**Dual-shaft servo motor for small robots**

**Who and why**
- Builders of walking robots and small arms hang a C-shaped bracket on a servo. Carried on one side only, the bracket twists and wears out the output bearing.
- We want a standard-size position servo that carries the bracket on both sides, on one axis.

**Performance at 6 V**
- Stall torque 1.27 N m (13 kg cm), for a second or two
- Lasting torque 0.42 N m; holds 5.6 kg hung from one horn hole
- Speed 375 degrees/s
- Controlled travel 180 degrees; a wrong command must never take it past 110 degrees from centre
- Play at the horn no more than 1 degree

**Size and mass**
- No more than 62 mm along the output axis, over both horns and their screws
- No wider than 23 mm, horns included
- No more than 80 g

**Must fit**
- Flat panel with the standard 41 x 20.5 mm opening; mounting holes on 49.8 x 10 mm
- Standard 25-tooth output spline, 5.8 mm across, with an M3 screw
- Brackets with eight 2 mm tapping screws on a 15 mm circle, centred on a 10 mm ring, on both sides
- Three-way servo plug, 2.54 mm pitch; command pulses of 500 to 2,500 microseconds
- Supply 5 to 7.2 V, never above 3 A

**Environment**
- Indoors, air of 0 to 60 °C; no water protection asked

**Volume and making**
- 50,000 a year
- We are a small-actuator maker with machining, gear cutting, plastics moulding, presswork, heat treatment and electronics assembly. Regular suppliers cover castings, sintered and moulded metal, rubber, extrusions, motors, bearings and fasteners.

## Design

**What the horn asks of the inside**

I start at the horn. A load of 5.6 kg on a hole 7.5 mm from the axis is 55 N × 0.0075 m = 0.41 N m, so the lasting torque and the payload are one requirement. Stall is three times that, but brief. At 375 degrees/s (6.5 rad/s) and 1.27 N m of stall, the most mechanical power is 1.27 × 6.5 / 4 = 2.1 W. A 16 mm motor can give that, and 16 mm is about the largest can that fits between the walls of a 20 mm case.

**Where the motor, the sensor and the second horn go**

The angle sensor belongs on the output itself, so that gear play doesn't enter the feedback. One layout stacks motor, sensor and gears on a single line. The potentiometer is 5 mm deep plus 2 mm of tags, which would take my 56.4 mm overall height to 63.4 mm, over the limit, and the motor would need a hollow shaft. So I put the motor 9.5 mm to one side of the case centre and the output 9.5 mm to the other. The potentiometer sits under the output, beside the motor, and the gears lie above both.

The second horn could be driven by a shaft right through the case, but that shaft would need the potentiometer's place. The bracket already ties the horns together, so the lower one only has to support. It runs freely on a 6 mm post moulded on the bottom cover, with 0.2 mm of play and 0.3 mm of end float. The whole payload at its end bends the post to 55 × 5.6 / 21 = 15 MPa; how nylon wears on glass-filled nylon there is to be tested. The horn faces are 51.9 mm apart.

**Gears in a 20 mm case**

I choose a coreless motor for its light rotor: 17,500 rpm at 6 V, 1.6 ohm, 8.4 mN m at 2.8 A. I gear it 263:1, which leaves 6% of its speed for gear drag; a 16,400 rpm winding would give 374 degrees/s before any drag, already short of 375. Three stages would need 6.4:1 each. With a 10-tooth, module 0.5 last pinion, that means a 64-tooth wheel some 32 mm across, and the case is about 17.5 mm wide inside. At module 0.25 the wheel fits, but the pinion's pitch circle is 2.5 mm, too small to bore for a 2 mm pin. So there are four stages: 9:46, 11:49, 10:35 and 10:33. The 33-tooth output wheel is 17.1 mm over its tips and nearly fills the width.

The first and third gears share one pin. The second gear's axis comes only 0.75 mm from the motor's, so its wheel is a bell that turns over a shroud above the motor pinion, and the shroud holds that gear's pin.

At stall the last mesh carries 1.27 / 0.00825 = 154 N. Contact stress is roughly 190 × 2.5 × √(154 / (3.7 × 5) × 4.3 / 3.3) = 1,560 MPa, so both members are case-hardened steel. The third wheel sees about 63 N on teeth 1.8 mm wide: 63 / (1.8 × 0.4 × 0.3) = 290 MPa. Free-cutting brass is at its yield there, so this wheel is tempered 42CrMo4. The first two wheels stay below 200 MPa by the same sum and are brass. The flanks are not settled: the contact sum gives 190 × 2.5 × √(63 / (1.8 × 4) × 4.5 / 3.5) = 1,590 MPa on the third wheel at stall and, steel on brass, about 840 MPa on the second. That is too much for tempered steel and for brass. Before release the third wheel must be case-hardened too, and the second made of steel; the model has neither yet. In the three double gears the pinion's teeth run on into a toothed hole in the wheel, so torque passes by form and the press only holds them together.

The output gear combines teeth, spline, a bearing pocket and a D-shaped pocket that narrows to a 2.5 mm hole. No broach passes through that pocket, so at 50,000 a year I have the gear metal injection moulded, then tapped, hardened and ground on its bearing seats. Torsion at the threaded spline is 1,270 N mm / 25.4 mm³ = 50 MPa.

**Bearings and stops**

Two 6 × 10 × 3 bearings stand 8.9 mm apart at their middles. The payload on one hole of the driven horn loads the upper one with 55 × 17.9 / 8.9 = 111 N, and the mesh adds about 14 N: 125 N against a static rating of 218 N. The lower bearing sits on a boss of the deck. At stall it takes about 120 N from the mesh; I size for 150 N, which bends the boss above its braces to 150 × 2.9 / 28 = 16 MPa.

A coiled pin in the output gear meets two posts in the top cover at about 100 degrees each way, inside the potentiometer's 220 degrees.

**A case that holds gear centres**

A case split lengthwise would cut every bearing and pin seat in half. I use three sections instead: a middle case with a deck, open both ways, and two covers. Aluminium would hold its size better, but the case weighs about 16 g in PA6-GF30 and would weigh about 32 g in aluminium, taking 69 g to 85 g. So it is moulded glass-filled nylon with 0.6 degrees of draft.

Moulding alone won't hold the centres. An error of 0.1 mm at the last mesh adds 2 × 0.1 × tan 20° = 0.07 mm of backlash, or half a degree at the horn. I therefore finish-mill the seats, and the register between middle case and top cover, to a position of 0.03 mm. That is an extra operation on two mouldings, and I accept it for the play target.

The ears are flat underneath. A rib 1.3 mm deep under each would stand beyond the panel's opening and call for slots in the panel, so they have only a gusset above. The payload on the driven horn, 19.1 mm above the panel, tips the case with 55 × 19.1 = 1,050 N mm. Over the 10 mm between the screws that is 105 N, or 53 N for each ear. Half an ear, 10 mm wide and 2.3 mm thick, then bends to 53 × 4.65 / 8.8 = 28 MPa without help from the gusset; damp PA6-GF30 bears about 100 MPa.

The horns are moulded nylon, 20.8 mm across. The grommet is moulded rubber. Motor, potentiometer, bearings, gear pins, stop pin and screws are bought.

**Current, heat and wires**

At 7.2 V the motor could draw 7.2 / 1.6 = 4.5 A, so the board limits it to 2.8 A. A limit of 2.5 A would leave only 7.5 mN m × 263 × 0.6 = 1.18 N m at stall. Holding 0.42 N m takes 0.53 A at most, or 0.45 W. At an estimated 45 K/W that is 20 K, or 25 K once the copper is hot. Raising and lowering without rest takes about 0.67 A rms, and with hot copper I expect 40 K, so 100 °C in 60 °C air against the winding's 125 °C. A lasting stall, at 12.5 W, would burn it out; the controller must cut back from the measured current and a thermistor at the can.

One board lies flat under the potentiometer. Three wires go to the potentiometer, two to the motor, and the flat lead leaves through the grommet in the lower seam. No wire crosses a moving joint.

**Putting it together**

Motor and potentiometer are screwed into the middle case. The pins and first gear go in before the lower bearing, which overhangs that gear. Then come the bell, the output gear and the third gear, grease, and the top cover. With the case turned over, the soldered board drops on its pegs, a foam pad goes on it, and the bottom cover closes. Four 30 mm screws run from below through two sections and 4.5 mm into the top cover, where they form their own thread. Removing them frees both covers, so for service the servo is opened bottom up, to keep the gears in place. The lower horn comes off first, because its rim covers part of two screw heads.

**Check against the brief**

- Stall torque: 8.4 mN m × 263 × 0.6 = 1.33 N m. Little margin on 1.27; to be tested, once the second and third wheels have harder flanks. Whether the winding stays below 125 °C for two seconds of stall, in 60 °C air, is to be tested too.
- Speed: 17,500 / 263 = 66.5 rpm, or 399 degrees/s before gear drag. The 24 degrees/s in hand cover a drag of about 0.06 × 11.2 = 0.7 mN m at the motor, which would stall at 11.2 mN m without the limit. The real drag is to be tested; more than that needs a faster winding still.
- Lasting torque and payload: the bearings meet it; the heat is to be tested.
- Travel: ±90 degrees controlled, stopped at about 100. Whether the pin and posts bear a hit at full speed is to be tested.
- Play: about 0.9 degrees estimated; to be tested.
- Size: met, 56.4 mm high against 62 and 20.8 mm wide against 23.
- Mass: met, 69 g against 80.
- Panel: met. The case clears the opening by 0.25 mm a side, and the ears lie flat on the panel. Both horns are wider than 20.5 mm, so one comes off for mounting.
- Spline, bracket holes, ring, mounting holes and plug: met, with 25 teeth 5.8 mm across and an M3 thread, eight 1.6 mm pilots on a 15 mm circle round a 10 mm ring on each horn, ear holes on 49.8 × 10 mm, and three ways at 2.54 mm.
- Command pulses: to be tested with the finished board.
- Supply: the motor current is held to 2.8 A; the whole current, at switch-on too, is to be tested against 3 A. So is running at both ends of 5 to 7.2 V.
- Air of 0 to 60 °C: to be tested.
- Volume: moulding and hobbing suit it; capacity and cost are not worked out.

One limit goes to the user. Stall torque taken at a single hole is 1.27 / 0.0075 = 169 N, which puts about 340 N on the upper bearing. A bracket must use several holes and both horns. There are no seals, only lips and the grommet, which keep grease in but not water out.

I won't release the servo until tests show that the motor and its limit give both the speed and the torque.

design.py (build123d, millimetres) builds the pieces and their assembly, and ends with product, the parts list, where each made piece names the folder of its shop programs. Its other words: bodies: what moves as one, the first standing still; joins: how the copies of a body hold; joints: a tree, each at 0 in the pose drawn; couples: gears, screws, belts and cables; cables: drawn only; order: each copy with the way it comes from, and how far; show: about six seconds of the product at work; stands: false if it is held, hung or bolted down; mounted: what a wall, door or bench holds; yearly: how many are made in a year; spec: the ratings, loads, sizes and flows of such a product; drives: what moves each axis; tools: tool points with their payload; tolerances: datums, sizes and fits that matter, by piece. Part 1 of 2:

FILE: design.py
"""Dual-shaft robot servo, standard size: 13 kg cm at 6 V, 180 degrees, metal gears, coreless motor."""

from math import acos, cos, pi, radians, sin, tan

from build123d import *


# The case pieces share one frame: x along the case, y across it, z from the bottom face toward the driven horn.
CASE_L, CASE_W, CASE_R = 40.5, 20, 1.5
LOW_SEAM, TOP_SEAM, ROOF = 6, 27, 37
SEAM_BREAK = 0.2
DRAFT = 0.6
WALL, FLOOR = 1.2, 1.4
LIP_T, LIP_H, LIP_PLAY = 0.9, 1.2, 0.05
LEAD_IN, BORE_LEAD_IN, INSIDE_R = 0.3, 0.2, 0.4
TAPER = 2 * (TOP_SEAM - LOW_SEAM) * tan(radians(DRAFT))
BASE_L, BASE_W = CASE_L - TAPER, CASE_W - TAPER
SCREW_PATTERN = (35.6, 15.2, 2, 2)
SCREW_BOSS_D, SCREW_HOLE_D, SCREW_PILOT_D, SCREW_PILOT_DEPTH = 4.2, 2.2, 1.6, 6

# Bottom cover
BEVEL_W, BEVEL_H = 2, 1.4
LOW_LIP_H, SIDE_LIP_X, SIDE_LIP_L, END_LIP_L, TAB_PITCH, TAB_L = 0.8, -5.5, 17, 7, 9, 1.4
COVE_H, RECESS_BACKING = 1, 1.2
RECESS_R, RECESS_DEPTH = 2.5, 1.5
POST_D, POST_H, POST_PILOT_D = 6, 6, 1.9
THRUST_D, THRUST_H = 8.6, 0.2
POST_ROOT, POST_ROOT_D, PAD_SEAT = 3.5, 5, 5.6
RIB_T, POST_RIB_L, POST_RIB_PITCH = 1, 12, 4

# Middle case
# Moulding alone scatters too much for module 0.3 teeth: in the middle case and in the top cover the seats and the register are finish-milled
REGISTER_L, REGISTER_W, REGISTER_PLAY, REGISTER_CUTTER_D = 38.4, 17.9, 0.03, 3
TOP_LIP_SIDE, TOP_LIP_END = 27.6, 7.2
POCKET_H, POCKET_END, POCKET_PLAY, POCKET_RIB = 9, 7.5, 0.1, (3.4, 1.2)
BRACE_H, POT_WEB = 2.8, (2, 2.6)

# Top cover
EAR_L, EAR_T, EAR_R = 54.2, 2.3, 1.2
EAR_PATTERN = (49.8, 10, 2, 2)  # the mounting holes of a standard-size servo
EAR_HOLE_D, EAR_SLOT_W = 4.6, 3
GUSSET_T, GUSSET_H, GUSSET_X = 1.5, 2, 26  # above the ears only: underneath they lie flat on the panel
NOSE_X, NOSE_Z = -18.1, 33
GROOVE_X, GROOVE_W, GROOVE_DEPTH = 0.6, 2.2, 0.45
STEP_X, STEP_RUN, LOW_ROOF = 12.7, 1.5, 34.5
ROOF_EDGE_R = 0.4
SPINE_W, SPINE_TOP = 8.4, 39.3
TOWER_D, CROWN_D, CROWN_TOP, SHAFT_HOLE_D = 13.4, 12, 40, 6.4
SLOPE_INSET, INNER_NOSE_Z = 0.7, 30.2
STOP_POST, STOP_POST_H = (3.9, 3.4), 2.7
CEILING = ROOF - FLOOR

# Gear train: (module, teeth, profile shift); 263 to 1
MOTOR_PINION, WHEEL_1 = (0.3, 9, 0.4), (0.3, 46, -0.4)
PINION_1, WHEEL_2 = (0.3, 11, 0.4), (0.3, 49, -0.4)
PINION_2, WHEEL_3 = (0.4, 10, 0.4), (0.4, 35, -0.4)
PINION_3, OUTPUT_WHEEL = (0.5, 10, 0.4), (0.5, 33, -0.4)
# With the seats within 0.02 of their places the contact ratios stay over 1.1, and the horn has about 0.9 degrees of play
FAST_BACKLASH, SLOW_BACKLASH = 0.05, 0.03  # taken off the wheels of the first two and of the last two meshes


def centres(pinion, wheel):
    return pinion[0] * (pinion[1] + wheel[1]) / 2


def tip_r(gear):
    return gear[0] * (gear[1] / 2 + 1 + gear[2])


def root_r(gear):
    return gear[0] * (gear[1] / 2 - 1.25 + gear[2])


OUTPUT_X = -9.5
CENTRE_X = OUTPUT_X + centres(PINION_3, OUTPUT_WHEEL)
BELL_X = CENTRE_X + centres(PINION_1, WHEEL_2)
MOTOR_X = CENTRE_X + centres(MOTOR_PINION, WHEEL_1)

# Deck, pins and bushes
DECK, DECK_T = 21, 1.5
DECK_TOP = DECK + DECK_T
PIN_D, CENTRE_PIN_L, BELL_PIN_L = 2, 15.8, 9.8
BUSH_D, BUSH_L, BUSH_BORE, BUSH_SUNK = 4, 2.8, 2.01, 2.5
PLASTIC_PRESS, METAL_PRESS = 0.04, 0.02
LOW_BUSH_Z = DECK + 0.9
HIGH_BUSH_Z = CEILING + BUSH_SUNK - BUSH_L
SHROUD_D, SHROUD_SEAT_D, SHROUD_TOP, SHROUD_ROOM_TOP = 6.6, 3, 30.5, 27.2
BELL_PIN_Z = 28
END_PLAY, WHEEL_ROOM = 0.1, 0.25

# Compound gears: each pinion's teeth are turned down to a stub and pressed into its wheel
GEAR_BORE = 2.02
WHEEL_1_W, WHEEL_2_W, WHEEL_3_W = 1.2, 1.5, 1.8
PINION_1_W, PINION_2_W, PINION_3_W = 2.7, 3.1, 4.4
STUB_3_L = WHEEL_3_W + 0.2  # stands proud, and keeps the wheel's teeth off the bushes
STUB_1_D, STUB_2_D, STUB_3_D = 3.6, 4.3, 5.4
PILOT_1_D, PILOT_2_D, PILOT_3_D = 3.1, 3.7, 4.6
SOCKET_LEAD_IN = 0.1  # beyond the tips of the stub
BELL_D, BELL_BORE, BELL_H, BELL_WEB = 9.2, 7.2, 5.4, 1.4
GEAR_1_Z = LOW_BUSH_Z + BUSH_L + END_PLAY
GEAR_3_Z = GEAR_1_Z + WHEEL_1_W + PINION_1_W + END_PLAY
GEAR_2_Z = SHROUD_TOP + END_PLAY
MOTOR_PINION_W, MOTOR_PINION_Z, MOTOR_PINION_MOUTH_D, BOND_PLAY = 2.5, 24.2, 1.8, 0.02

# Output gear, measured from its lower face
BEARING_BORE, BEARING_D, BEARING_W = 6, 10, 3  # MR106
INNER_RING_D, SHIELD_D = 7.2, 8.8
BEARING_POST_D, BEARING_SEAT_D = BEARING_BORE + 0.02, BEARING_D - 0.05  # the standing rings are pressed, and lose 0.006 of their clearance at most
JOURNAL_D, BEARING_POCKET_D = BEARING_BORE - 0.01, BEARING_D + 0.01  # the turning rings slide on
INNER_SHOULDER_D, OUTER_SHOULDER_D, RELIEF = 6.6, 8.6, 0.2
OUTPUT_Z = 26.7
OUTPUT_HUB_D, OUTPUT_HUB_H, OUTPUT_W, OUTPUT_FLOAT = 12.4, 2, 3.8, 0.1
OUTPUT_SEAT, OUTPUT_SEAT_END = CEILING - OUTPUT_Z - OUTPUT_FLOAT, CEILING - OUTPUT_Z + BEARING_W
OUTPUT_L = 17.8
SPLINE, SPLINE_ANGLE, SPLINE_D, SPLINE_L = (0.22, 25, 0), 30, 5.8, 3.9  # 25-tooth servo spline
HORN_THREAD, HORN_THREAD_L, HORN_TAP_DRILL = 3, 7.5, 2.5
COUPLER_D, COUPLER_FLAT, TIP_ROOM, TIP_ROOM_D = 4.8, 0.6, 0.6, 3
GATE_NOTCH_W, GATE_NOTCH_DEPTH = 1.2, 0.5
COUPLER_H = BEARING_W + 0.4  # the potentiometer's shaft enters before the bearing does
CRUSH_RIB_D, CRUSH, COUPLER_GAP = 0.3, 0.04, 0.1  # the coupler's ribs, what each is squeezed, and the room beside them
OUTER_RIB_PITCH, OUTER_RIB_ANGLE, INNER_RIB_PITCH = 2.4, 45, 1.4
STOP_R, STOP_PIN_D, STOP_PIN_L, STOP_PIN_SUNK, STOP_PIN_BORE = 5.8, 2.04, 4, 2, 1.3
TRAVEL, STOP_ANGLE = 90, 100

# Horns, measured from the end of the hub
HORN_D, HORN_H, HORN_WEB = 20.8, 5.5, 1.8
HORN_RIM_H, HORN_SKIRT_H, HORN_SKIRT_D, HORN_HOLLOW_D = 2.2, 1.1, 19.9, 18.2
SERRATIONS, SERRATION_DEPTH, LANDS, LAND_PITCHES = 60, 0.35, 4, 3
HORN_HOLES, HORN_HOLE_D, HORN_CIRCLE = 8, 1.6, 15  # pilots for a bracket's 2 mm tapping screws
RING_D, RING_BORE, RING_H = 10, 8, 1.1
HORN_HUB_D, HORN_SCREW_HOLE_D, IDLER_PLAY = 8.6, 3.2, 0.2
SPLINE_PRESS, SPLINE_ROOT_PLAY, SPLINE_MINOR = 0.03, 0.02, 5.25
DRIVEN_TURN, IDLER_TURN = 12 * 360 / SPLINE[1], 33.5
WASHER_D, WASHER_BORE, WASHER_T = 7.4, 2.5, 0.6

# Motor and potentiometer
MOTOR_D, MOTOR_L, MOTOR_NOSE_D, MOTOR_NOSE_H, MOTOR_SHAFT_D, MOTOR_FLAT = 16, 18, 5, 1, 1.5, 0.2
MOTOR_PILOT_D, MOTOR_PILOT_DEPTH, PINION_ROOM_D = MOTOR_NOSE_D + 0.01, MOTOR_NOSE_H + RELIEF, 4.6
ROTOR_D, ROTOR_L, ROTOR_TAIL = 13.6, 12, 2.1
MOTOR_THREAD, MOTOR_THREAD_L, MOTOR_SPOT_D, MOTOR_SPOT_DEPTH = 1.6, 2.4, 3.6, 0.3
MOTOR_SCREW_Y, MOTOR_SCREW_HOLE_D, MOTOR_TAG_Y, MOTOR_TAG_H = 5.5, 1.8, 4, 1
POT_L, POT_W, POT_H, POT_BUSH_D, POT_BUSH_H = 10, 11, 5, 4, 2
POT_SHAFT_D, POT_SHAFT_SUNK, POT_SHAFT_HOLE_D, POT_FLAT = 2.5, 2.9, 2.8, 0.5
POT_SCREW_X, POT_BOSS_D, POT_BOSS_H, POT_LUG_T, POT_PILOT_D = 7, 3.6, 4, 1, 1.35
POT_TAG_Y, POT_TAG_H, POT_TAG_PITCH = 3.5, 2, 2

# Board and pad
BOARD_Z, BOARD_T, BOARD_W = 7, 1, 16.6
BOARD_X0, BOARD_X1, BOARD_GAP = -17.6, 3.2, 0.5
LEDGES = [(x, side * BOARD_W / 2) for x in (-13, -0.5) for side in (-1, 1)]
LEDGE_R, PEG_R, PEG_PLAY = 1.3, 0.6, 0.1
LEAD_PADS = [(-15.6, y) for y in (-2, 0, 2)]  # signal, supply, ground
POT_PADS = [(-12.4 + k * 1.6, -6.2) for k in (-1, 0, 1)]  # ground, wiper, 4 V
MOTOR_PADS = [(1.3, -6.6), (1.1, 5)]
POT_WIRE_D, MOTOR_WIRE_D, LOOP_Y, LOOP_R = 0.7, 1, 5.6, 2.1
PAD_L, PAD_W, PAD_T, PAD_R = 8, 10, 2, 1

# Grommet and lead
CORE_D = 1.4
FLANGE_W, FLANGE_H, FLANGE_T = 7, 5, 1
SNOUT_L, SNOUT_ROOT, SNOUT_TIP = 4.8, (6.6, 4.4), (6, 3.2)
NECK_W, NECK_H, NOTCH_H = 6, 3.2, 2.8
FLANGE_R, FLANGE_EDGE_R, SNOUT_R = 0.5, 0.18, 0.8
PLUG_L, PLUG_W, PLUG_T, PLUG_PITCH = 14, 7.9, 2.7, 2.54  # three-way JR servo plug

AXIS_HEIGHT = HORN_D / 2

COIL_AXIS = Vector(0.95, 0.3, 0)
FIRST_COILS = [(-28.5, 11, 10.5), (-30, 15, 15), (-30.5, 15.5, 21), (-28, 12.5, 25.5), (-25.5, 7, 26.5), (-24, 2.5, 23.5), (-24.5, 0, 18), (-26, 0, 12.5), (-28, 2.5, 7.5),
               (-32, 6, 3.5), (-36.5, 10, 3), (-38.5, 13, 7), (-38, 13.5, 13), (-36.5, 10.5, 17.5), (-34, 5, 20), (-32, -0.5, 19), (-31, -4.5, 15), (-31.5, -6, 9), (-34.5, -4.5, 4)]
COIL = [(-39, -1.5, 1), (-44, 1.5, 1.5), (-48, 4, 5.5), (-49.5, 3.5, 11.5), (-49, -0.5, 17), (-47.5, -6, 19), (-45.5, -11.5, 17), (-44, -15, 12), (-44.5, -15.5, 6.5), (-47, -14, 2.5)]
COIL_PITCH = Vector(-13, -9.5, 0)
PLUG_AT, PLUG_TURN = Vector(-76, 28, 0), -90
TAIL = [(-65, -20.5, 1), (-71, -14, 1), (-75, -4, 1), (-76, 8, 1), (-76, 19, 1)]

CENTRED_UP = (Align.CENTER, Align.CENTER, Align.MIN)


def above(z):
    return Plane.XY.offset(z)


def below(z):
    return Plane((0, 0, z), x_dir=(1, 0, 0), z_dir=(0, 0, -1))


def polar(r, angle):
    return Vector(r * cos(angle), r * sin(angle))


def teeth(gear, thinner=0, tip=None, root=None, pressure_angle=20, root_fillet=0.55):
    """The outline of an involute spur gear, with a tooth on +x."""
    module, count, shift = gear
    angle, pitch_r = radians(pressure_angle), module * count / 2
    base_r, tip, root = pitch_r * cos(angle), tip or tip_r(gear), root or root_r(gear)

    def half_tooth(r):
        roll = acos(min(1, base_r / r))
        return (module * (pi / 2 + 2 * shift * tan(angle)) - thinner) / (2 * pitch_r) + tan(angle) - angle - tan(roll) + roll

    foot, step = root + root_fillet * module, 2 * pi / count
    toe = min(half_tooth(root) + 0.7 * root_fillet * module / root, 0.46 * step)
    # Arcs of one tooth, each by three (radius, angle) points: the flank in one or two, the root's fillet, the tip and the floor of the gap
    spans = ((0, 0.15, 0.35), (0.35, 0.7, 1)) if root_fillet else ((0, 0.5, 1),)
    flank = [[(r, half_tooth(r)) for r in (foot + (tip - foot) * share for share in span)] for span in spans]
    if root_fillet:
        flank.append([(foot, half_tooth(foot)), ((foot + 3 * root) / 4, (half_tooth(foot) + 2 * half_tooth(root) + toe) / 4), (root, toe)])
    arcs = [[(r, side * turn) for r, turn in arc] for arc in flank for side in (-1, 1)]
    arcs += [[(tip, side * half_tooth(tip)) for side in (-1, 0, 1)], [(root, turn) for turn in (toe, step / 2, step - toe)]]
    return Face(Wire([Edge.make_three_point_arc(*(polar(r, k * step + turn) for r, turn in arc)) for k in range(count) for arc in arcs]))


def spline_teeth(press=0, play=0):
    """The 25-tooth, 5.8 servo spline; with press on flanks and tips and play at the roots, its socket."""
    return teeth(SPLINE, press, (SPLINE_D - press) / 2, SPLINE_MINOR / 2 + play, SPLINE_ANGLE, 0)


def d_section(d, flat):
    """A round with one flat, which is flat deep and faces -x: what has it fits at one angle only."""
    with BuildSketch() as section:
        Circle(d / 2)
        with Locations((flat, 0)):
            Rectangle(d, 2 * d, mode=Mode.INTERSECT)
    return section.sketch


def mouth(d):
    """The cone of a 90 degree lead-in that opens upward, d across at z = 0."""
    return Solid.make_cone(0, d / 2, d / 2, above(-d / 2))


def turned(points):
    """A half section (radius, height) for a revolve about z."""
    return Face(Wire.make_polygon([(r, 0, z) for r, z in points]))


def room(plane, length, width):
    """The inside of a case section, round its four screw bosses."""
    with BuildSketch(plane) as outline:
        Rectangle(length, width)
        with GridLocations(*SCREW_PATTERN):
            Circle(SCREW_BOSS_D / 2, mode=Mode.SUBTRACT)
        fillet(outline.vertices(), INSIDE_R)
    return outline.sketch


def screw_holes(plane):
    """The mouths of the middle case's four screw holes, which narrow toward half height."""
    with BuildSketch(plane) as mouths:
        with GridLocations(*SCREW_PATTERN):
            Circle(SCREW_HOLE_D / 2 + 0.1)
    return mouths.sketch


def grommet_notch():
    """The window for the grommet's neck, half in the bottom cover and half in the middle case; closing them squeezes the neck onto the lead."""
    with BuildSketch(Plane.YZ.offset(-BASE_L / 2 + WALL + LIP_T)) as outline:
        with Locations((0, LOW_SEAM)):
            RectangleRounded(NECK_W, NOTCH_H, FLANGE_R)
    return outline.sketch


def outer_edges(builder, length, width):
    """The outer edges of the lips that stand highest on a case section."""
    return [e for e in builder.edges().group_by(Axis.Z)[-1] if abs(e.center().X) > length / 2 - 0.1 or abs(e.center().Y) > width / 2 - 0.1]


def make_bottom_cover():
    height = LOW_SEAM - BEVEL_H
    shrink = 2 * height * tan(radians(DRAFT))
    inner_l, inner_w = BASE_L - 2 * WALL, BASE_W - 2 * WALL
    lip_l, lip_w = inner_l - 2 * LIP_PLAY, inner_w - 2 * LIP_PLAY
    with BuildPart() as cover:
        with BuildSketch(below(LOW_SEAM)):
            RectangleRounded(BASE_L, BASE_W, CASE_R)
        extrude(amount=LOW_SEAM, taper=DRAFT)
        with BuildSketch(above(BEVEL_H)):
            Rectangle(BASE_L - shrink, BASE_W - shrink)
        with BuildSketch(above(0)):
            Rectangle(BASE_L - shrink - 2 * BEVEL_W, BASE_W - shrink - 2 * BEVEL_W)
        bevel = loft(mode=Mode.PRIVATE)
        split(bisect_by=above(BEVEL_H))
        add(bevel)
        # Hollow, with the floor sloping up behind the bevel
        extrude(room(below(LOW_SEAM), inner_l, inner_w), amount=LOW_SEAM - FLOOR - COVE_H, taper=DRAFT, mode=Mode.SUBTRACT)
        with BuildSketch(above(FLOOR + COVE_H)):
            Rectangle(inner_l - shrink, inner_w - shrink)
        with BuildSketch(above(FLOOR)):
            Rectangle(inner_l - shrink - 2 * BEVEL_H, inner_w - shrink - 2 * BEVEL_H)
        loft(mode=Mode.SUBTRACT)
        with BuildSketch(above(FLOOR)):
            with GridLocations(SCREW_PATTERN[0] + 1, SCREW_PATTERN[1] + 1, 2, 2):
                RectangleRounded(2 * RECESS_R + 3, 2 * RECESS_R + 3, RECESS_R + 1)
            Rectangle(inner_l + 0.4, inner_w + 0.4, mode=Mode.INTERSECT)
        extrude(amount=RECESS_BACKING)
        # Steps in the wall, and on them the lips that enter the middle case, clear of the motor and the grommet
        step = LIP_T + WALL / 2
        with BuildSketch(above(FLOOR)):
            with Locations((SIDE_LIP_X, 0)), GridLocations(0, inner_w - LIP_T + WALL / 4, 1, 2):
                Rectangle(SIDE_LIP_L + LEAD_IN, step)
            with Locations(((inner_l - LIP_T + WALL / 4) / 2, 0)):
                Rectangle(step, END_LIP_L + LEAD_IN)
            with Locations((-(inner_l - LIP_T + WALL / 4) / 2, 0)), GridLocations(0, TAB_PITCH + TAB_L, 1, 2):
                Rectangle(step, 2 * TAB_L + LEAD_IN)
        extrude(amount=LOW_SEAM - FLOOR, taper=DRAFT)
        with BuildSketch(above(LOW_SEAM)):
            with Locations((SIDE_LIP_X, 0)), GridLocations(0, lip_w - LIP_T, 1, 2):
                Rectangle(SIDE_LIP_L, LIP_T)
            with Locations((lip_l / 2 - LIP_T / 2, 0)):
                Rectangle(LIP_T, END_LIP_L)
            with Locations((LIP_T / 2 - lip_l / 2, 0)), GridLocations(0, TAB_PITCH, 1, 2):
                Rectangle(LIP_T, TAB_L)
        extrude(amount=LOW_LIP_H)
        chamfer(outer_edges(cover, lip_l, lip_w), LEAD_IN)
        # Idler post on its thrust pad
        with BuildSketch(below(0)):
            with Locations((OUTPUT_X, 0)):
                Circle(THRUST_D / 2)
        extrude(amount=THRUST_H)
        with BuildSketch(below(0)):
            with Locations((OUTPUT_X, 0)):
                Circle(POST_D / 2)
        extrude(amount=POST_H)
        chamfer(cover.edges().group_by(Axis.Z)[0], LEAD_IN)
        # Ribbed root of the post
        with BuildSketch(above(FLOOR)):
            with Locations((OUTPUT_X, 0)):
                Circle(POST_ROOT_D / 2)
                Rectangle(POST_RIB_L, RIB_T)
            with Locations((OUTPUT_X, 0)), GridLocations(POST_RIB_PITCH, 0, 2, 1):
                Rectangle(RIB_T, lip_w - LIP_T)
        extrude(amount=POST_ROOT - FLOOR)
        # Two ribs that press the pad, and with it the board, against the ledges
        with BuildSketch(above(POST_ROOT)):
            with Locations((OUTPUT_X, 0)), GridLocations(POST_RIB_PITCH, 0, 2, 1):
                Rectangle(RIB_T, PAD_W - 2 * PAD_R)
        extrude(amount=PAD_SEAT - POST_ROOT, taper=DRAFT)
        with BuildSketch(above(-POST_H)):
            with Locations((OUTPUT_X, 0)):
                Circle(POST_PILOT_D / 2)
        extrude(amount=POST_H + POST_ROOT - WALL, taper=DRAFT, mode=Mode.SUBTRACT)
        # Screw recesses, open to the corners
        with BuildSketch(above(0)):
            with GridLocations(SCREW_PATTERN[0] + 2 * RECESS_R, SCREW_PATTERN[1] + 2 * RECESS_R, 2, 2):
                RectangleRounded(4 * RECESS_R, 4 * RECESS_R, RECESS_R)
        extrude(amount=RECESS_DEPTH, mode=Mode.SUBTRACT)
        with Locations(above(LOW_SEAM)), GridLocations(*SCREW_PATTERN):
            Hole(SCREW_HOLE_D / 2)
        extrude(grommet_notch(), amount=-2 * WALL, mode=Mode.SUBTRACT)
    return cover.part


def make_middle_case(stock=0):
    """With stock on its seats and its register, it is the moulding."""
    lip_l, lip_w = REGISTER_L - REGISTER_PLAY, REGISTER_W - REGISTER_PLAY
    with BuildPart() as case:
        with BuildSketch(below(TOP_SEAM)):
            RectangleRounded(CASE_L, CASE_W, CASE_R)
        extrude(amount=TOP_SEAM - LOW_SEAM, taper=DRAFT)
        rims = case.edges().group_by(Axis.Z)
        chamfer(rims[0] + rims[-1], SEAM_BREAK)
        # Rooms below and above the deck
        extrude(room(above(LOW_SEAM), BASE_L - 2 * WALL, BASE_W - 2 * WALL), amount=DECK - LOW_SEAM, taper=DRAFT, mode=Mode.SUBTRACT)
        extrude(room(below(TOP_SEAM), lip_l - 2 * LIP_T, lip_w - 2 * LIP_T), amount=TOP_SEAM - DECK_TOP, taper=DRAFT, mode=Mode.SUBTRACT)
        # Four lips, the register that brings the top cover's seats in line with the deck's
        with BuildSketch(above(TOP_SEAM)):
            with GridLocations(0, lip_w - LIP_T + stock, 1, 2):
                Rectangle(TOP_LIP_SIDE, LIP_T + stock)
            with GridLocations(lip_l - LIP_T + stock, 0, 2, 1):
                Rectangle(LIP_T + stock, TOP_LIP_END)
        extrude(amount=LIP_H)
        chamfer(outer_edges(case, lip_l, lip_w), LEAD_IN + stock)
        # Motor pocket
        with BuildSketch(below(DECK)):
            with Locations((MOTOR_X, 0)):
                Circle(MOTOR_D / 2 + POCKET_PLAY + RIB_T)
            Rectangle(2 * POCKET_END, CASE_W, mode=Mode.INTERSECT)
            with Locations((MOTOR_X + MOTOR_D / 2, 0)):
                Rectangle(*POCKET_RIB)
            with Locations((MOTOR_X, 0)):
                Circle(MOTOR_D / 2 + POCKET_PLAY, mode=Mode.SUBTRACT)
        extrude(amount=POCKET_H, taper=DRAFT)
        # Ledges for the board, with pegs that enter the notches in its edges
        with BuildSketch(below(DECK)):
            with Locations(LEDGES):
                Circle(LEDGE_R)
        extrude(amount=DECK - BOARD_Z - BOARD_T, taper=DRAFT)
        with Locations(above(BOARD_Z)), Locations(LEDGES):
            add(board_peg())
        # Screw bosses for the potentiometer
        with BuildSketch(below(DECK)):
            with Locations((OUTPUT_X, 0)), GridLocations(2 * POT_SCREW_X, 0, 2, 1):
                Circle(POT_BOSS_D / 2)
            with Locations((OUTPUT_X - POT_SCREW_X - POT_BOSS_D / 2, 0)):
                Rectangle(*POT_WEB)
        extrude(amount=POT_BOSS_H, taper=DRAFT)
        with Locations(below(DECK - POT_BOSS_H)), Locations((OUTPUT_X, 0)), GridLocations(2 * POT_SCREW_X, 0, 2, 1):
            Hole(POT_PILOT_D / 2, POT_BOSS_H + TIP_ROOM)
        # Output boss with its braces and the seat of the lower bearing
        with BuildSketch(above(DECK_TOP)):
            with Locations((OUTPUT_X, 0)):
                Circle(INNER_SHOULDER_D / 2 + 0.05)
        extrude(amount=OUTPUT_Z + stock - DECK_TOP, taper=DRAFT)
        with BuildSketch(above(DECK_TOP)):
            with Locations((OUTPUT_X, 0)):
                Rectangle(RIB_T, lip_w - LIP_T)
                Rectangle(lip_l / 2 + OUTPUT_X, RIB_T, align=(Align.MAX, Align.CENTER))
        extrude(amount=BRACE_H)
        with BuildSketch(above(OUTPUT_Z)):
            with Locations((OUTPUT_X, 0)):
                Circle(BEARING_POST_D / 2 + stock)
        extrude(amount=BEARING_W)
        chamfer(case.edges().group_by(Axis.Z)[-1], LEAD_IN + stock)
        with Locations(below(DECK)), Locations((OUTPUT_X, 0)):
            CounterBoreHole(POT_SHAFT_HOLE_D / 2, POT_BUSH_D / 2 + 0.03, POT_BUSH_H + RELIEF, 10)
        # Boss for the centre bush
        with BuildSketch(above(DECK_TOP)):
            with Locations((CENTRE_X, 0)):
                Circle(BUSH_D / 2 + WALL)
        extrude(amount=LOW_BUSH_Z + BUSH_SUNK - DECK_TOP)
        with Locations((CENTRE_X, 0, LOW_BUSH_Z + BUSH_SUNK)):
            Hole(BUSH_D / 2 - stock, BUSH_SUNK)
        add(pinion_shroud(stock))
        add(pinion_room(stock), mode=Mode.SUBTRACT)
        with Locations((MOTOR_X, 0, DECK_TOP)), GridLocations(0, 2 * MOTOR_SCREW_Y, 1, 2):
            CounterBoreHole(MOTOR_SCREW_HOLE_D / 2, MOTOR_SPOT_D / 2, MOTOR_SPOT_DEPTH, DECK_T)
        for seam in (below(TOP_SEAM), above(LOW_SEAM)):
            extrude(screw_holes(seam), amount=(TOP_SEAM - LOW_SEAM) / 2, taper=DRAFT, mode=Mode.SUBTRACT)
        extrude(grommet_notch(), amount=-2 * WALL, mode=Mode.SUBTRACT)
    return case.part


def board_peg():
    with BuildPart() as peg:
        Cylinder(PEG_R, BOARD_T, align=CENTRED_UP)
        chamfer(peg.edges().group_by(Axis.Z)[0], LEAD_IN)
    return peg.part


def pinion_shroud(stock):
    """The tower over the motor pinion that carries the bell gear's pin; it is scalloped so that the first wheel drops past it"""
    with BuildPart() as shroud:
        with BuildSketch(above(DECK_TOP)):
            with Locations((BELL_X, 0)):
                Circle(SHROUD_D / 2)
            with Locations((CENTRE_X, 0)):
                Circle(tip_r(WHEEL_1) + WHEEL_ROOM, mode=Mode.SUBTRACT)
        extrude(amount=SHROUD_TOP - RELIEF - DECK_TOP, taper=DRAFT)
        with BuildSketch(above(SHROUD_TOP - RELIEF)):
            with Locations((BELL_X, 0)):
                Circle(SHROUD_SEAT_D / 2)
        extrude(amount=RELIEF)
        with Locations((BELL_X, 0, SHROUD_TOP)):
            CounterSinkHole(BUSH_BORE / 2 - stock, BUSH_BORE / 2 + BORE_LEAD_IN, SHROUD_TOP - BELL_PIN_Z, 90)
    return shroud.part


def pinion_room(stock):
    """The pilot for the motor's nose and the room for its pinion"""
    with BuildPart() as hollow:
        with BuildSketch(above(DECK)):
            with Locations((MOTOR_X, 0)):
                Circle(MOTOR_PILOT_D / 2 - stock)
        extrude(amount=MOTOR_PILOT_DEPTH)
        with Locations(below(DECK)), Locations((MOTOR_X, 0)):
            add(mouth(MOTOR_PILOT_D + 2 * LEAD_IN))
        with BuildSketch(above(DECK + MOTOR_PILOT_DEPTH)):
            with Locations((MOTOR_X, 0)):
                Circle(PINION_ROOM_D / 2)
        extrude(amount=SHROUD_ROOM_TOP - DECK - MOTOR_PILOT_DEPTH, taper=3.5)
    return hollow.part


def gear_room():
    """The hollow of the top cover"""
    end = CASE_L / 2
    with BuildPart() as hollow:
        extrude(room(above(TOP_SEAM), CASE_L - 2 * WALL, CASE_W - 2 * WALL), amount=CEILING - TOP_SEAM, taper=DRAFT)
        with BuildSketch(Plane.XZ):
            Polygon((-end, TOP_SEAM), (end, TOP_SEAM), (end, LOW_ROOF - FLOOR), (STEP_X + STEP_RUN - SLOPE_INSET, LOW_ROOF - FLOOR),
                    (STEP_X - SLOPE_INSET, CEILING), (NOSE_X + SLOPE_INSET, CEILING), (-end, INNER_NOSE_Z), align=None)
        extrude(amount=CASE_W, both=True, mode=Mode.INTERSECT)
        with BuildSketch(above(LOW_ROOF - FLOOR)):
            with Locations((BELL_X, 0)):
                Circle(SPINE_W / 2 - WALL)
        extrude(amount=ROOF - LOW_ROOF)
    return hollow.part


def make_top_cover(stock=0):
    """With stock in its seats, and without the rebates of the register, it is the moulding."""
    end = CASE_L / 2
    with BuildPart() as cover:
        with BuildSketch(above(TOP_SEAM)):
            RectangleRounded(CASE_L, CASE_W, CASE_R)
        extrude(amount=ROOF - TOP_SEAM, taper=DRAFT)
        # Sloped nose and the step over the motor
        with BuildSketch(Plane.XZ):
            Polygon((-end, TOP_SEAM), (end, TOP_SEAM), (end, LOW_ROOF), (STEP_X + STEP_RUN, LOW_ROOF), (STEP_X, ROOF), (NOSE_X, ROOF), (-end, NOSE_Z), align=None)
        extrude(amount=CASE_W, both=True, mode=Mode.INTERSECT)
        fillet([e for e in cover.edges() if e.bounding_box().min.Z > TOP_SEAM + EAR_T], ROOF_EDGE_R)
        with BuildSketch(Plane.XZ):
            with Locations((GROOVE_X, ROOF)):
                Trapezoid(GROOVE_W, GROOVE_DEPTH, 45, rotation=180, align=(Align.CENTER, Align.MIN))
        extrude(amount=CASE_W, both=True, mode=Mode.SUBTRACT)
        # Ears
        with BuildSketch(above(TOP_SEAM)):
            RectangleRounded(EAR_L, CASE_W, EAR_R)
        extrude(amount=EAR_T, taper=DRAFT)
        with BuildSketch(above(TOP_SEAM)):
            with GridLocations(*EAR_PATTERN):
                Circle(EAR_HOLE_D / 2)
            with GridLocations(EAR_L, EAR_PATTERN[1], 2, 2):
                Rectangle(EAR_HOLE_D, EAR_SLOT_W)
        extrude(amount=EAR_T, mode=Mode.SUBTRACT)
        with BuildSketch(Plane.XZ):
            Polygon((end - 0.5, TOP_SEAM + EAR_T), (GUSSET_X, TOP_SEAM + EAR_T), (end - 0.5, TOP_SEAM + EAR_T + GUSSET_H), align=None)
            mirror(about=Plane.YZ)
        extrude(amount=GUSSET_T / 2, both=True)
        # Bearing tower and the spine over the gear pins
        with BuildSketch(above(LOW_ROOF)):
            with Locations((OUTPUT_X, 0)):
                Circle(TOWER_D / 2)
            with Locations(((OUTPUT_X + BELL_X) / 2, 0)):
                SlotCenterToCenter(BELL_X - OUTPUT_X, SPINE_W)
        extrude(amount=SPINE_TOP - LOW_ROOF, taper=DRAFT)
        fillet(cover.edges().group_by(Axis.Z)[-1], ROOF_EDGE_R)
        with BuildSketch(above(SPINE_TOP)):
            with Locations((OUTPUT_X, 0)):
                Circle(CROWN_D / 2)
        extrude(amount=CROWN_TOP - SPINE_TOP)
        fillet(cover.edges().group_by(Axis.Z)[-1], ROOF_EDGE_R)
        add(gear_room(), mode=Mode.SUBTRACT)
        # Seat of the upper bearing
        seat, seat_r = CEILING + BEARING_W, BEARING_SEAT_D / 2 - stock
        with BuildSketch(Plane.XZ):
            with Locations((OUTPUT_X, 0)):
                Polygon((0, CEILING), (BEARING_D / 2 + LEAD_IN, CEILING), (seat_r, CEILING + LEAD_IN + stock), (seat_r, seat - stock), (OUTER_SHOULDER_D / 2, seat - stock),
                        (OUTER_SHOULDER_D / 2, seat + RELIEF), (SHAFT_HOLE_D / 2, seat + RELIEF), (SHAFT_HOLE_D / 2, CROWN_TOP), (0, CROWN_TOP), align=None)
        revolve(axis=Axis((OUTPUT_X, 0, 0), (0, 0, 1)), mode=Mode.SUBTRACT)
        # Pockets for two bushes, and the spine cored out between them
        with BuildSketch(above(CEILING)):
            with Locations((CENTRE_X, 0), (BELL_X, 0)):
                Circle(BUSH_D / 2 - stock)
            with Locations(((CENTRE_X + BELL_X) / 2, 0)):
                RectangleRounded(BELL_X - CENTRE_X - BUSH_D - 2 * WALL, SPINE_W - 2 * FLOOR, INSIDE_R)
            with Locations(((OUTPUT_X + BEARING_D / 2 + CENTRE_X - BUSH_D / 2) / 2, 0)):
                RectangleRounded(WALL, SPINE_W - 2 * FLOOR, INSIDE_R)
        extrude(amount=BUSH_SUNK, mode=Mode.SUBTRACT)
        # Two posts that the stop pin meets beyond the controlled travel
        with BuildSketch(below(CEILING)):
            with Locations(Location((OUTPUT_X, 0), 180 - STOP_ANGLE)), Locations((BEARING_D / 2 + LEAD_IN, -PIN_D / 2)):
                Rectangle(*STOP_POST, align=(Align.MIN, Align.MAX))
            mirror(about=Plane.XZ)
            with Locations((CENTRE_X, 0)):
                Circle(tip_r(WHEEL_3) + 2 * WHEEL_ROOM, mode=Mode.SUBTRACT)
        extrude(amount=STOP_POST_H)
        with Locations(below(TOP_SEAM)), GridLocations(*SCREW_PATTERN):
            Hole(SCREW_PILOT_D / 2, SCREW_PILOT_DEPTH)
        # Rebates for the middle case's four lips
        if not stock:
            with BuildSketch(above(TOP_SEAM)):
                with GridLocations(0, REGISTER_W - REGISTER_CUTTER_D, 1, 2):
                    SlotCenterToCenter(TOP_LIP_SIDE + LEAD_IN, REGISTER_CUTTER_D)
                with GridLocations(REGISTER_L - REGISTER_CUTTER_D, 0, 2, 1):
                    SlotCenterToCenter(TOP_LIP_END + LEAD_IN, REGISTER_CUTTER_D, rotation=90)
            extrude(amount=LIP_H + LEAD_IN, mode=Mode.SUBTRACT)
    return cover.part


def horn_disc():
    """What both horns share: the serrated disc with its skirt, holes, hub and ring."""
    tip, pitch = HORN_D / 2, 2 * pi / SERRATIONS
    grooves = SERRATIONS // LANDS - LAND_PITCHES
    with BuildPart() as disc:
        with BuildSketch(below(HORN_H)):
            with BuildLine():
                for land in range(LANDS):
                    middle, half = 2 * pi * land / LANDS, LAND_PITCHES * pitch / 2
                    ThreePointArc(polar(tip, middle - half), polar(tip, middle), polar(tip, middle + half))
                    Polyline([polar(tip - SERRATION_DEPTH * (k % 2), middle + half + k * pitch / 2) for k in range(2 * grooves + 1)])
            make_face()
        extrude(amount=HORN_RIM_H)
        with BuildSketch(below(HORN_H - HORN_RIM_H)):
            Circle(HORN_SKIRT_D / 2)
        extrude(amount=HORN_SKIRT_H, taper=8)
        with BuildSketch(below(HORN_H - HORN_WEB)):
            Circle(HORN_HOLLOW_D / 2)
        extrude(amount=HORN_H, mode=Mode.SUBTRACT)
        with BuildSketch(below(HORN_H - HORN_WEB)):
            Circle(HORN_HUB_D / 2)
        extrude(amount=HORN_H - HORN_WEB, taper=1)
        fillet(disc.edges().filter_by_position(Axis.Z, HORN_H - HORN_WEB, HORN_H - HORN_WEB), INSIDE_R)
        with BuildSketch(above(HORN_H)):
            Circle(RING_D / 2)
            Circle(RING_BORE / 2, mode=Mode.SUBTRACT)
        extrude(amount=RING_H)
        fillet(disc.edges().group_by(Axis.Z)[-1].sort_by(SortBy.RADIUS)[-1], 0.25)
        with Locations(above(HORN_H)), PolarLocations(HORN_CIRCLE / 2, HORN_HOLES):
            Hole(HORN_HOLE_D / 2)
    return disc.part


def make_driven_horn():
    with BuildPart() as horn:
        add(horn_disc())  # its outer face is like the idler's
        # Socket for the 25-tooth, 5.8 servo spline, tight on flanks and tips
        extrude(spline_teeth(SPLINE_PRESS, SPLINE_ROOT_PLAY), amount=SPLINE_L, mode=Mode.SUBTRACT)
        Cone(SPLINE_D / 2 + 0.1, SPLINE_MINOR / 2 - 0.1, 0.45, align=CENTRED_UP, mode=Mode.SUBTRACT)
        Hole(HORN_SCREW_HOLE_D / 2)
    return horn.part


def make_idler_horn():
    with BuildPart() as horn:
        add(horn_disc())
        Hole((POST_D + IDLER_PLAY) / 2)  # journal on the post
    return horn.part


def make_idler_washer():
    with BuildPart() as washer:
        with BuildSketch():
            Circle(WASHER_D / 2)
            Circle(WASHER_BORE / 2, mode=Mode.SUBTRACT)
        extrude(amount=WASHER_T)
    return washer.part


def lead_passage():
    with BuildSketch(Plane.YZ) as passage:
        SlotCenterToCenter(2 * CORE_D, CORE_D)
    return passage.sketch


def make_grommet():
    """Its origin lies on the outside of the end wall; the lead leaves along -x."""
    with BuildPart() as grommet:
        with BuildSketch(Plane.YZ.offset(-FLANGE_T)):
            RectangleRounded(*SNOUT_ROOT, SNOUT_R)
        with BuildSketch(Plane.YZ.offset(-FLANGE_T - SNOUT_L)):
            RectangleRounded(*SNOUT_TIP, SNOUT_R)
        loft()
        with BuildSketch(Plane.YZ.offset(-FLANGE_T), Plane.YZ.offset(WALL)):  # with an inner flange
            RectangleRounded(FLANGE_W, FLANGE_H, FLANGE_R)
        extrude(amount=FLANGE_T)
        shoulder = grommet.faces().filter_by(Plane.YZ).sort_by(Axis.X)[1]
        fillet(shoulder.outer_wire().edges(), FLANGE_EDGE_R)
        with BuildSketch(Plane.YZ):
            RectangleRounded(NECK_W, NECK_H, FLANGE_R)
        extrude(amount=WALL)
        extrude(lead_passage(), amount=2 * SNOUT_L, both=True, mode=Mode.SUBTRACT)
    return grommet.part


def motor_pinion_bore():
    return d_section(MOTOR_SHAFT_D + BOND_PLAY, MOTOR_FLAT)


def make_motor_pinion():
    """It slides on by hand to the end of the shaft's flat, which drives it; retaining compound keeps it there."""
    with BuildPart() as pinion:
        extrude(teeth(MOTOR_PINION), amount=MOTOR_PINION_W)
        extrude(motor_pinion_bore(), amount=MOTOR_PINION_W, mode=Mode.SUBTRACT)
        with Locations(below(0)):
            add(mouth(MOTOR_PINION_MOUTH_D), mode=Mode.SUBTRACT)
    return pinion.part


def pinion_blank(gear, width, stub_d, stub_l):
    """Half section of a pinion's blank, stub down."""
    tip, stub, bore, length = tip_r(gear), stub_d / 2 + METAL_PRESS / 2, GEAR_BORE / 2, stub_l + width
    return [(bore, BORE_LEAD_IN), (bore + BORE_LEAD_IN, 0), (stub - LEAD_IN, 0), (stub, LEAD_IN), (stub, stub_l), (tip, stub_l),
            (tip, length - LEAD_IN), (tip - LEAD_IN, length), (bore + BORE_LEAD_IN, length), (bore, length - BORE_LEAD_IN)]


def stub_pinion(gear, width, stub_d, stub_l):
    with BuildPart() as pinion:
        revolve(turned(pinion_blank(gear, width, stub_d, stub_l)))
        extrude(teeth(gear, tip=tip_r(gear) + 0.02), amount=stub_l + width, mode=Mode.INTERSECT)
    return pinion.part


def stub_socket(pinion, stub_d, pilot_d):
    """The toothed hole of a wheel, tight on the stub's flanks and tips."""
    return teeth(pinion, METAL_PRESS, tip=stub_d / 2, root=pilot_d / 2, root_fillet=0)


FIRST_PINION = (PINION_1, PINION_1_W, STUB_1_D, WHEEL_1_W)
SECOND_PINION = (PINION_2, PINION_2_W, STUB_2_D, BELL_WEB)
THIRD_PINION = (PINION_3, PINION_3_W, STUB_3_D, STUB_3_L)


def make_first_pinion():
    return stub_pinion(*FIRST_PINION)


def make_second_pinion():
    return stub_pinion(*SECOND_PINION)


def make_third_pinion():
    return stub_pinion(*THIRD_PINION)


def make_first_wheel():
    with BuildPart() as wheel:
        extrude(teeth(WHEEL_1, FAST_BACKLASH), amount=WHEEL_1_W)
        extrude(stub_socket(PINION_1, STUB_1_D, PILOT_1_D), amount=WHEEL_1_W, mode=Mode.SUBTRACT)
        with Locations(above(WHEEL_1_W)):
            add(mouth(STUB_1_D + 2 * SOCKET_LEAD_IN), mode=Mode.SUBTRACT)
    return wheel.part


def make_second_wheel():
    with BuildPart() as wheel:
        extrude(teeth(WHEEL_2, FAST_BACKLASH), amount=WHEEL_2_W)
        Cylinder(BELL_D / 2, BELL_H, align=CENTRED_UP)
        chamfer(wheel.edges().group_by(Axis.Z)[-1], LEAD_IN)
        Cylinder(BELL_BORE / 2, BELL_H - BELL_WEB, align=CENTRED_UP, mode=Mode.SUBTRACT)
        extrude(stub_socket(PINION_2, STUB_2_D, PILOT_2_D), amount=BELL_H, mode=Mode.SUBTRACT)
        with Locations(above(BELL_H)):
            add(mouth(STUB_2_D + 2 * SOCKET_LEAD_IN), mode=Mode.SUBTRACT)
    return wheel.part


def make_third_wheel():
    with BuildPart() as wheel:
        extrude(teeth(WHEEL_3, SLOW_BACKLASH), amount=WHEEL_3_W)
        extrude(stub_socket(PINION_3, STUB_3_D, PILOT_3_D), amount=WHEEL_3_W, mode=Mode.SUBTRACT)
        with Locations(above(WHEEL_3_W)):
            add(mouth(STUB_3_D + 2 * SOCKET_LEAD_IN), mode=Mode.SUBTRACT)
    return wheel.part


def make_output_gear():
    face = OUTPUT_HUB_H + OUTPUT_W
    spline_start = OUTPUT_L - SPLINE_L - RELIEF
    pocket, seat_r = BEARING_W + RELIEF, BEARING_POCKET_D / 2
    with BuildPart() as gear:
        # Splined end: 25 teeth, 5.8 across
        with Locations((0, 0, spline_start)):
            Cylinder(SPLINE_D / 2 + 0.02, OUTPUT_L - spline_start, align=CENTRED_UP)
        chamfer(gear.edges().group_by(Axis.Z)[-1], LEAD_IN + 0.05)
        extrude(spline_teeth(), amount=OUTPUT_L, mode=Mode.INTERSECT)
        revolve(turned([(0, 0), (OUTPUT_HUB_D / 2, 0), (OUTPUT_HUB_D / 2, face), (INNER_SHOULDER_D / 2, face), (INNER_SHOULDER_D / 2, OUTPUT_SEAT),
                        (JOURNAL_D / 2, OUTPUT_SEAT), (JOURNAL_D / 2, OUTPUT_SEAT_END), (SPLINE_D / 2 + 0.02, OUTPUT_SEAT_END + LEAD_IN),
                        (SPLINE_D / 2 + 0.02, spline_start), (0, spline_start)]))
        extrude(above(OUTPUT_HUB_H) * teeth(OUTPUT_WHEEL, SLOW_BACKLASH), amount=OUTPUT_W)
        # Seat of the lower bearing, the coupler's pocket and the M3 thread for the horn screw
        revolve(turned([(0, 0), (seat_r + LEAD_IN, 0), (seat_r, LEAD_IN), (seat_r, BEARING_W), (OUTER_SHOULDER_D / 2, BEARING_W), (OUTER_SHOULDER_D / 2, pocket),
                        (TIP_ROOM_D / 2, pocket), (TIP_ROOM_D / 2, pocket + COUPLER_H + TIP_ROOM), (HORN_TAP_DRILL / 2, pocket + COUPLER_H + TIP_ROOM),
                        (HORN_TAP_DRILL / 2, OUTPUT_L - HORN_THREAD_L), (HORN_THREAD / 2, OUTPUT_L - HORN_THREAD_L), (HORN_THREAD / 2, OUTPUT_L), (0, OUTPUT_L)]), mode=Mode.SUBTRACT)
        # The flat of the coupler's pocket faces the stop pin
        extrude(above(pocket) * d_section(COUPLER_D, COUPLER_FLAT), amount=COUPLER_H, mode=Mode.SUBTRACT)
        with Locations((-STOP_R, 0, face)):
            Hole(PIN_D / 2, STOP_PIN_SUNK)
    return gear.part


def make_pin_bush():
    """Knurled outside, to bite in the plastic; the knurl is drawn plain"""
    outer, bore = (BUSH_D + PLASTIC_PRESS) / 2, BUSH_BORE / 2
    with BuildPart() as bush:
        with BuildSketch():
            Circle(outer)
            Circle(bore, mode=Mode.SUBTRACT)
        extrude(amount=BUSH_L)
        chamfer(bush.edges().filter_by(GeomType.CIRCLE).group_by(SortBy.RADIUS)[-1], LEAD_IN)
        chamfer(bush.edges().filter_by(GeomType.CIRCLE).group_by(SortBy.RADIUS)[0], LEAD_IN)
    return bush.part


def coupler_section():
    """Only crush ribs bear, four in the gear's pocket and three on the potentiometer's shaft: the feedback has no play, and the gear goes on by hand"""
    outer_r, inner_r = COUPLER_D / 2 - COUPLER_GAP, POT_SHAFT_D / 2 + COUPLER_GAP
    with BuildSketch() as section:
        add(d_section(2 * outer_r, COUPLER_FLAT))
        add(d_section(2 * inner_r, POT_FLAT), mode=Mode.SUBTRACT)
        with Locations((COUPLER_FLAT - outer_r, 0)), GridLocations(0, OUTER_RIB_PITCH, 1, 2):
            Circle(CRUSH_RIB_D / 2)
        with Locations((POT_FLAT - inner_r, 0)), GridLocations(0, INNER_RIB_PITCH, 1, 2):
            Circle(CRUSH_RIB_D / 2)
        with Locations(*(polar(outer_r, side * radians(OUTER_RIB_ANGLE)) for side in (-1, 1)), (inner_r, 0)):
            Circle(CRUSH_RIB_D / 2)
    return section.sketch


def make_pot_coupler():
    """Its two flats face the same way: either way up, it sets the middle of the potentiometer's track to the middle of the travel."""
    with BuildPart() as coupler:
        extrude(d_section(COUPLER_D + 2 * CRUSH, COUPLER_FLAT), amount=COUPLER_H)
        extrude(d_section(POT_SHAFT_D - 2 * CRUSH, POT_FLAT), amount=COUPLER_H, mode=Mode.SUBTRACT)
        rims = coupler.edges().group_by(Axis.Z)
        chamfer(rims[0] + rims[-1], LEAD_IN)
        extrude(coupler_section(), amount=COUPLER_H, mode=Mode.INTERSECT)
        # A notch across one end sinks the gate's vestige
        with BuildSketch(below(COUPLER_H)):
            Rectangle(COUPLER_D, GATE_NOTCH_W, align=(Align.MIN, Align.CENTER))
        extrude(amount=GATE_NOTCH_DEPTH, mode=Mode.SUBTRACT)
    return coupler.part


def board_outline():
    with BuildSketch() as outline:
        with Locations((BOARD_X0, 0)):
            Rectangle(BOARD_X1 - BOARD_X0, BOARD_W, align=(Align.MIN, Align.CENTER))
        with GridLocations(*SCREW_PATTERN):
            Circle(SCREW_BOSS_D / 2 + BOARD_GAP, mode=Mode.SUBTRACT)
        with Locations((MOTOR_X, 0)):
            Circle(MOTOR_D / 2 + BOARD_GAP, mode=Mode.SUBTRACT)
        with Locations(LEDGES):
            Circle(PEG_R + PEG_PLAY, mode=Mode.SUBTRACT)
    return outline.sketch


def make_control_board():
    with BuildPart() as board:
        extrude(board_outline(), amount=BOARD_T)
    return board.part


def make_insulating_pad():
    with BuildPart() as pad:
        with BuildSketch():
            RectangleRounded(PAD_L, PAD_W, PAD_R)
        extrude(amount=PAD_T)
    return pad.part


# Bought parts


def make_motor_stator():
    with BuildPart() as can:
        extrude(below(0) * Face(Wire.make_circle(MOTOR_D / 2)), amount=MOTOR_L)
        fillet(can.edges().filter_by(GeomType.CIRCLE), 0.5)
        Cylinder(MOTOR_NOSE_D / 2, MOTOR_NOSE_H, align=CENTRED_UP)
        with Locations((0, 0, MOTOR_NOSE_H)):
            Hole(MOTOR_SHAFT_D / 2 + 0.02, MOTOR_L - 1)
        with Locations((0, 0, -MOTOR_L / 2)):
            Cylinder(ROTOR_D / 2 + 0.2, ROTOR_L + 0.2, mode=Mode.SUBTRACT)
        with GridLocations(0, 2 * MOTOR_SCREW_Y, 1, 2):
            Hole(MOTOR_THREAD / 2, MOTOR_THREAD_L)
        with BuildSketch(below(-MOTOR_L)):
            with GridLocations(0, 2 * MOTOR_TAG_Y, 1, 2):
                Rectangle(1.5, 0.4)
        extrude(amount=MOTOR_TAG_H)
    return can.part


def make_motor_rotor():
    with BuildPart() as rotor:
        with Locations((0, 0, ROTOR_TAIL - MOTOR_L)):
            Cylinder(MOTOR_SHAFT_D / 2, MOTOR_L - ROTOR_TAIL + MOTOR_PINION_Z + MOTOR_PINION_W - DECK, align=CENTRED_UP)
        chamfer(rotor.edges().group_by(Axis.Z)[-1], LEAD_IN)
        # The flat ends where the pinion's lead-in meets the shaft
        with Locations((MOTOR_FLAT - MOTOR_SHAFT_D / 2, 0, MOTOR_PINION_Z - DECK + (MOTOR_PINION_MOUTH_D - MOTOR_SHAFT_D) / 2)):
            Box(MOTOR_SHAFT_D, MOTOR_SHAFT_D, MOTOR_PINION_W, align=(Align.MAX, Align.CENTER, Align.MIN), mode=Mode.SUBTRACT)
        with Locations((0, 0, -MOTOR_L / 2)):
            Cylinder(ROTOR_D / 2, ROTOR_L)
    return rotor.part

def make_potentiometer_body():
    with BuildPart() as body:
        with BuildSketch(below(0)):
            RectangleRounded(POT_L, POT_W, 1.5)
        extrude(amount=POT_H)
        with BuildSketch(below(-POT_BOSS_H)):
            SlotCenterToCenter(2 * POT_SCREW_X, POT_BOSS_D)
            with GridLocations(2 * POT_SCREW_X, 0, 2, 1):
                Circle(0.95, mode=Mode.SUBTRACT)
        extrude(amount=POT_LUG_T)
        Cylinder(POT_BUSH_D / 2, POT_BUSH_H, align=CENTRED_UP)
        chamfer(body.edges().group_by(Axis.Z)[-1], LEAD_IN)
        with Locations((0, 0, POT_BUSH_H)):
            Hole(POT_SHAFT_D / 2 + 0.02, POT_BUSH_H + POT_SHAFT_SUNK + END_PLAY)
        with Locations((0, POT_TAG_Y, -POT_H - POT_TAG_H)), GridLocations(POT_TAG_PITCH, 0, 3, 1):
            Box(0.9, 0.4, POT_TAG_H, align=CENTRED_UP)
    return body.part


def make_potentiometer_shaft():
    """At the middle of the track its flat faces -x."""
    flat_z = OUTPUT_Z + BEARING_W - DECK
    with BuildPart() as shaft:
        with Locations((0, 0, -POT_SHAFT_SUNK)):
            Cylinder(POT_SHAFT_D / 2, POT_SHAFT_SUNK + flat_z, align=CENTRED_UP)
        extrude(above(flat_z) * d_section(POT_SHAFT_D, POT_FLAT), amount=RELIEF + COUPLER_H)
        chamfer(shaft.edges().group_by(Axis.Z)[-1], LEAD_IN)
    return shaft.part


def make_bearing_inner_ring():
    with BuildPart() as ring:
        Cylinder(INNER_RING_D / 2, BEARING_W, align=CENTRED_UP)
        Hole(BEARING_BORE / 2)
    return ring.part


def make_bearing_outer_ring():
    with BuildPart() as ring:
        Cylinder(BEARING_D / 2, BEARING_W, align=CENTRED_UP)
        with Locations((0, 0, BEARING_W), below(0).location):
            CounterBoreHole(INNER_RING_D / 2 + 0.03, SHIELD_D / 2, RELIEF)
    return ring.part


def pin(length):
    with BuildPart() as roller:
        Cylinder(PIN_D / 2, length, align=CENTRED_UP)
        chamfer(roller.edges().filter_by(GeomType.CIRCLE), LEAD_IN)
    return roller.part


def make_stop_pin():
    """A coiled spring pin, 2.2 across when free; drawn nearly closed, and with its coils as one wall"""
    with BuildPart() as coil:
        Cylinder(STOP_PIN_D / 2, STOP_PIN_L, align=CENTRED_UP)
        chamfer(coil.edges().filter_by(GeomType.CIRCLE), RELIEF)
        Hole(STOP_PIN_BORE / 2)
    return coil.part


def pan_screw(d, length, head_d, head_h, point=0.25):
    """A cross-recessed pan head screw; point is the length of its tip, in diameters."""
    with BuildPart() as screw:
        Cylinder(head_d / 2, head_h, align=CENTRED_UP)
        fillet(screw.edges().group_by(Axis.Z)[-1], 0.55 * head_h)
        revolve(turned([(0, 0), (0, -length), (0.38 * d, -length), (d / 2, point * d - length), (d / 2, 0)]))
        with BuildSketch(Plane.XZ, Plane.YZ):
            with Locations((0, head_h)):
                Trapezoid(0.62 * head_d, 0.75 * head_h, 55, rotation=180, align=(Align.CENTER, Align.MIN))
        extrude(amount=0.07 * head_d, both=True, mode=Mode.SUBTRACT)
    return screw.part


def make_plug():
    """The lead enters at x = 0; the sockets open toward -x."""
    with BuildPart() as plug:
        Box(PLUG_L, PLUG_W, PLUG_T, align=(Align.MAX, Align.CENTER, Align.MIN))
        chamfer(plug.edges().filter_by(Axis.X).group_by(Axis.Z)[-1], 0.6)
        with BuildSketch(Plane.YZ.offset(-PLUG_L)):
            with Locations((0, PLUG_T / 2)), GridLocations(PLUG_PITCH, 0, 3, 1):
                Rectangle(1, 1)
        extrude(amount=6, mode=Mode.SUBTRACT)
        with Locations((-PLUG_L / 2, 0, PLUG_T)), GridLocations(0, PLUG_PITCH, 1, 3):
            Box(3, 1.4, 0.8, mode=Mode.SUBTRACT)
    return plug.part


LYING = Location((0, 0, AXIS_HEIGHT), (-90, 0, 0))
UP, DOWN = [0, 1, 0], [0, -1, 0]


def at(x, y, z, turn=0, flipped=False):
    return LYING * Location((x, y, z), (0, 0, turn)) * Rotation(180 * flipped, 0, 0)


def spot(x, y, z):
    return [x, z, AXIS_HEIGHT - y]


def meshed(turn, left, right):
    """How far the right gear of a pair is turned, so that its gap faces the left one's tooth."""
    return 180 + (180 - turn * left[1]) / right[1]


TURN_3 = meshed(0, OUTPUT_WHEEL, PINION_3)
TURN_2 = meshed(TURN_3, WHEEL_3, PINION_2)
TURN_1 = (180 - (TURN_2 - 180) * WHEEL_2[1]) / PINION_1[1]
TURN_MOTOR = meshed(TURN_1, WHEEL_1, MOTOR_PINION)
HORN_Z = OUTPUT_Z + OUTPUT_L - SPLINE_L
CORNERS = [place.position for place in GridLocations(*SCREW_PATTERN)]


def way(x, y, z):
    return [x, z, -y]


def wire(d, colour, *points):
    """A wire inside the case, through (place, heading) pairs."""
    return {"d": d, "finish": colour + " plastic", "through": [["case", spot(*place), way(*heading)] for place, heading in points]}


def lead_core(side, colour):
    snout = -BASE_L / 2 - FLANGE_T - SNOUT_L
    core = wire(CORE_D, colour, ((*LEAD_PADS[side + 1], LOW_SEAM + 0.2), (-1, 0, 0)), ((-BASE_L / 2 + WALL, side * CORE_D, LOW_SEAM), (-1, 0, 0)), ((snout + 1, side * CORE_D, LOW_SEAM), (-1, 0, 0)))
    path = [Vector(spot(snout - 2, 0, LOW_SEAM - 1)), *map(Vector, FIRST_COILS), *(Vector(p) + COIL_PITCH * k for k in range(2) for p in COIL), *map(Vector, TAIL), PLUG_AT + (0, 0, 1)]
    across = Vector(0, 0, -1)
    for before, here, after in zip(path, path[1:], path[2:]):
        heading = ((here - before).normalized() + (after - here).normalized()).normalized()
        across = across + COIL_AXIS * 1.2
        across = (across - heading * across.dot(heading)).normalized()
        core["through"].append(["case", list(here + across * side * CORE_D), list(heading)])
    core["through"].append(["case", list(PLUG_AT + (side * PLUG_PITCH, 0, PLUG_T / 2)), [0, 1, 0]])
    return core


def pot_wire(k, colour):
    """It doubles back under the potentiometer, so that the board can be tilted out of the case."""
    x, z, (pad_x, pad_y) = OUTPUT_X + (k - 1) * POT_TAG_PITCH, DECK - POT_H - POT_WIRE_D, POT_PADS[k]
    low = z - 2 * LOOP_R
    return wire(POT_WIRE_D, colour, ((x, POT_TAG_Y, z), (0, 1, 0)), ((x, LOOP_Y, z), (0, 1, 0)), ((x, LOOP_Y + LOOP_R, z - LOOP_R), (0, 0, -1)), ((x, LOOP_Y, low), (0, -1, 0)),
                ((pad_x, pad_y + low - BOARD_Z - BOARD_T, low), (0, -1, 0)), ((pad_x, pad_y, BOARD_Z + BOARD_T), (0, 0, -1)))


def motor_wire(k, colour):
    low = DECK - MOTOR_L - MOTOR_TAG_H + 0.3
    x, y = MOTOR_PADS[k]
    return wire(MOTOR_WIRE_D, colour, ((MOTOR_X - 0.75, (2 * k - 1) * MOTOR_TAG_Y, low), (-1, 0, 0)), ((x + 2.6, y, low), (-1, 0, 0)), ((x, y, BOARD_Z), (0, 0, 1)))


if __name__ == "__main__":
    bush, inner_ring, outer_ring = make_pin_bush(), make_bearing_inner_ring(), make_bearing_outer_ring()
    case_screw, motor_screw, pot_screw = pan_screw(2, 30, 3.3, 1.3), pan_screw(1.6, 3, 3.2, 1.3, 0.12), pan_screw(1.7, 5, 3.2, 1.4, 0.8)
    assembly = Compound(children=[
        LYING * make_middle_case(),  # Middle case-1
        LYING * make_top_cover(),  # Top cover-1
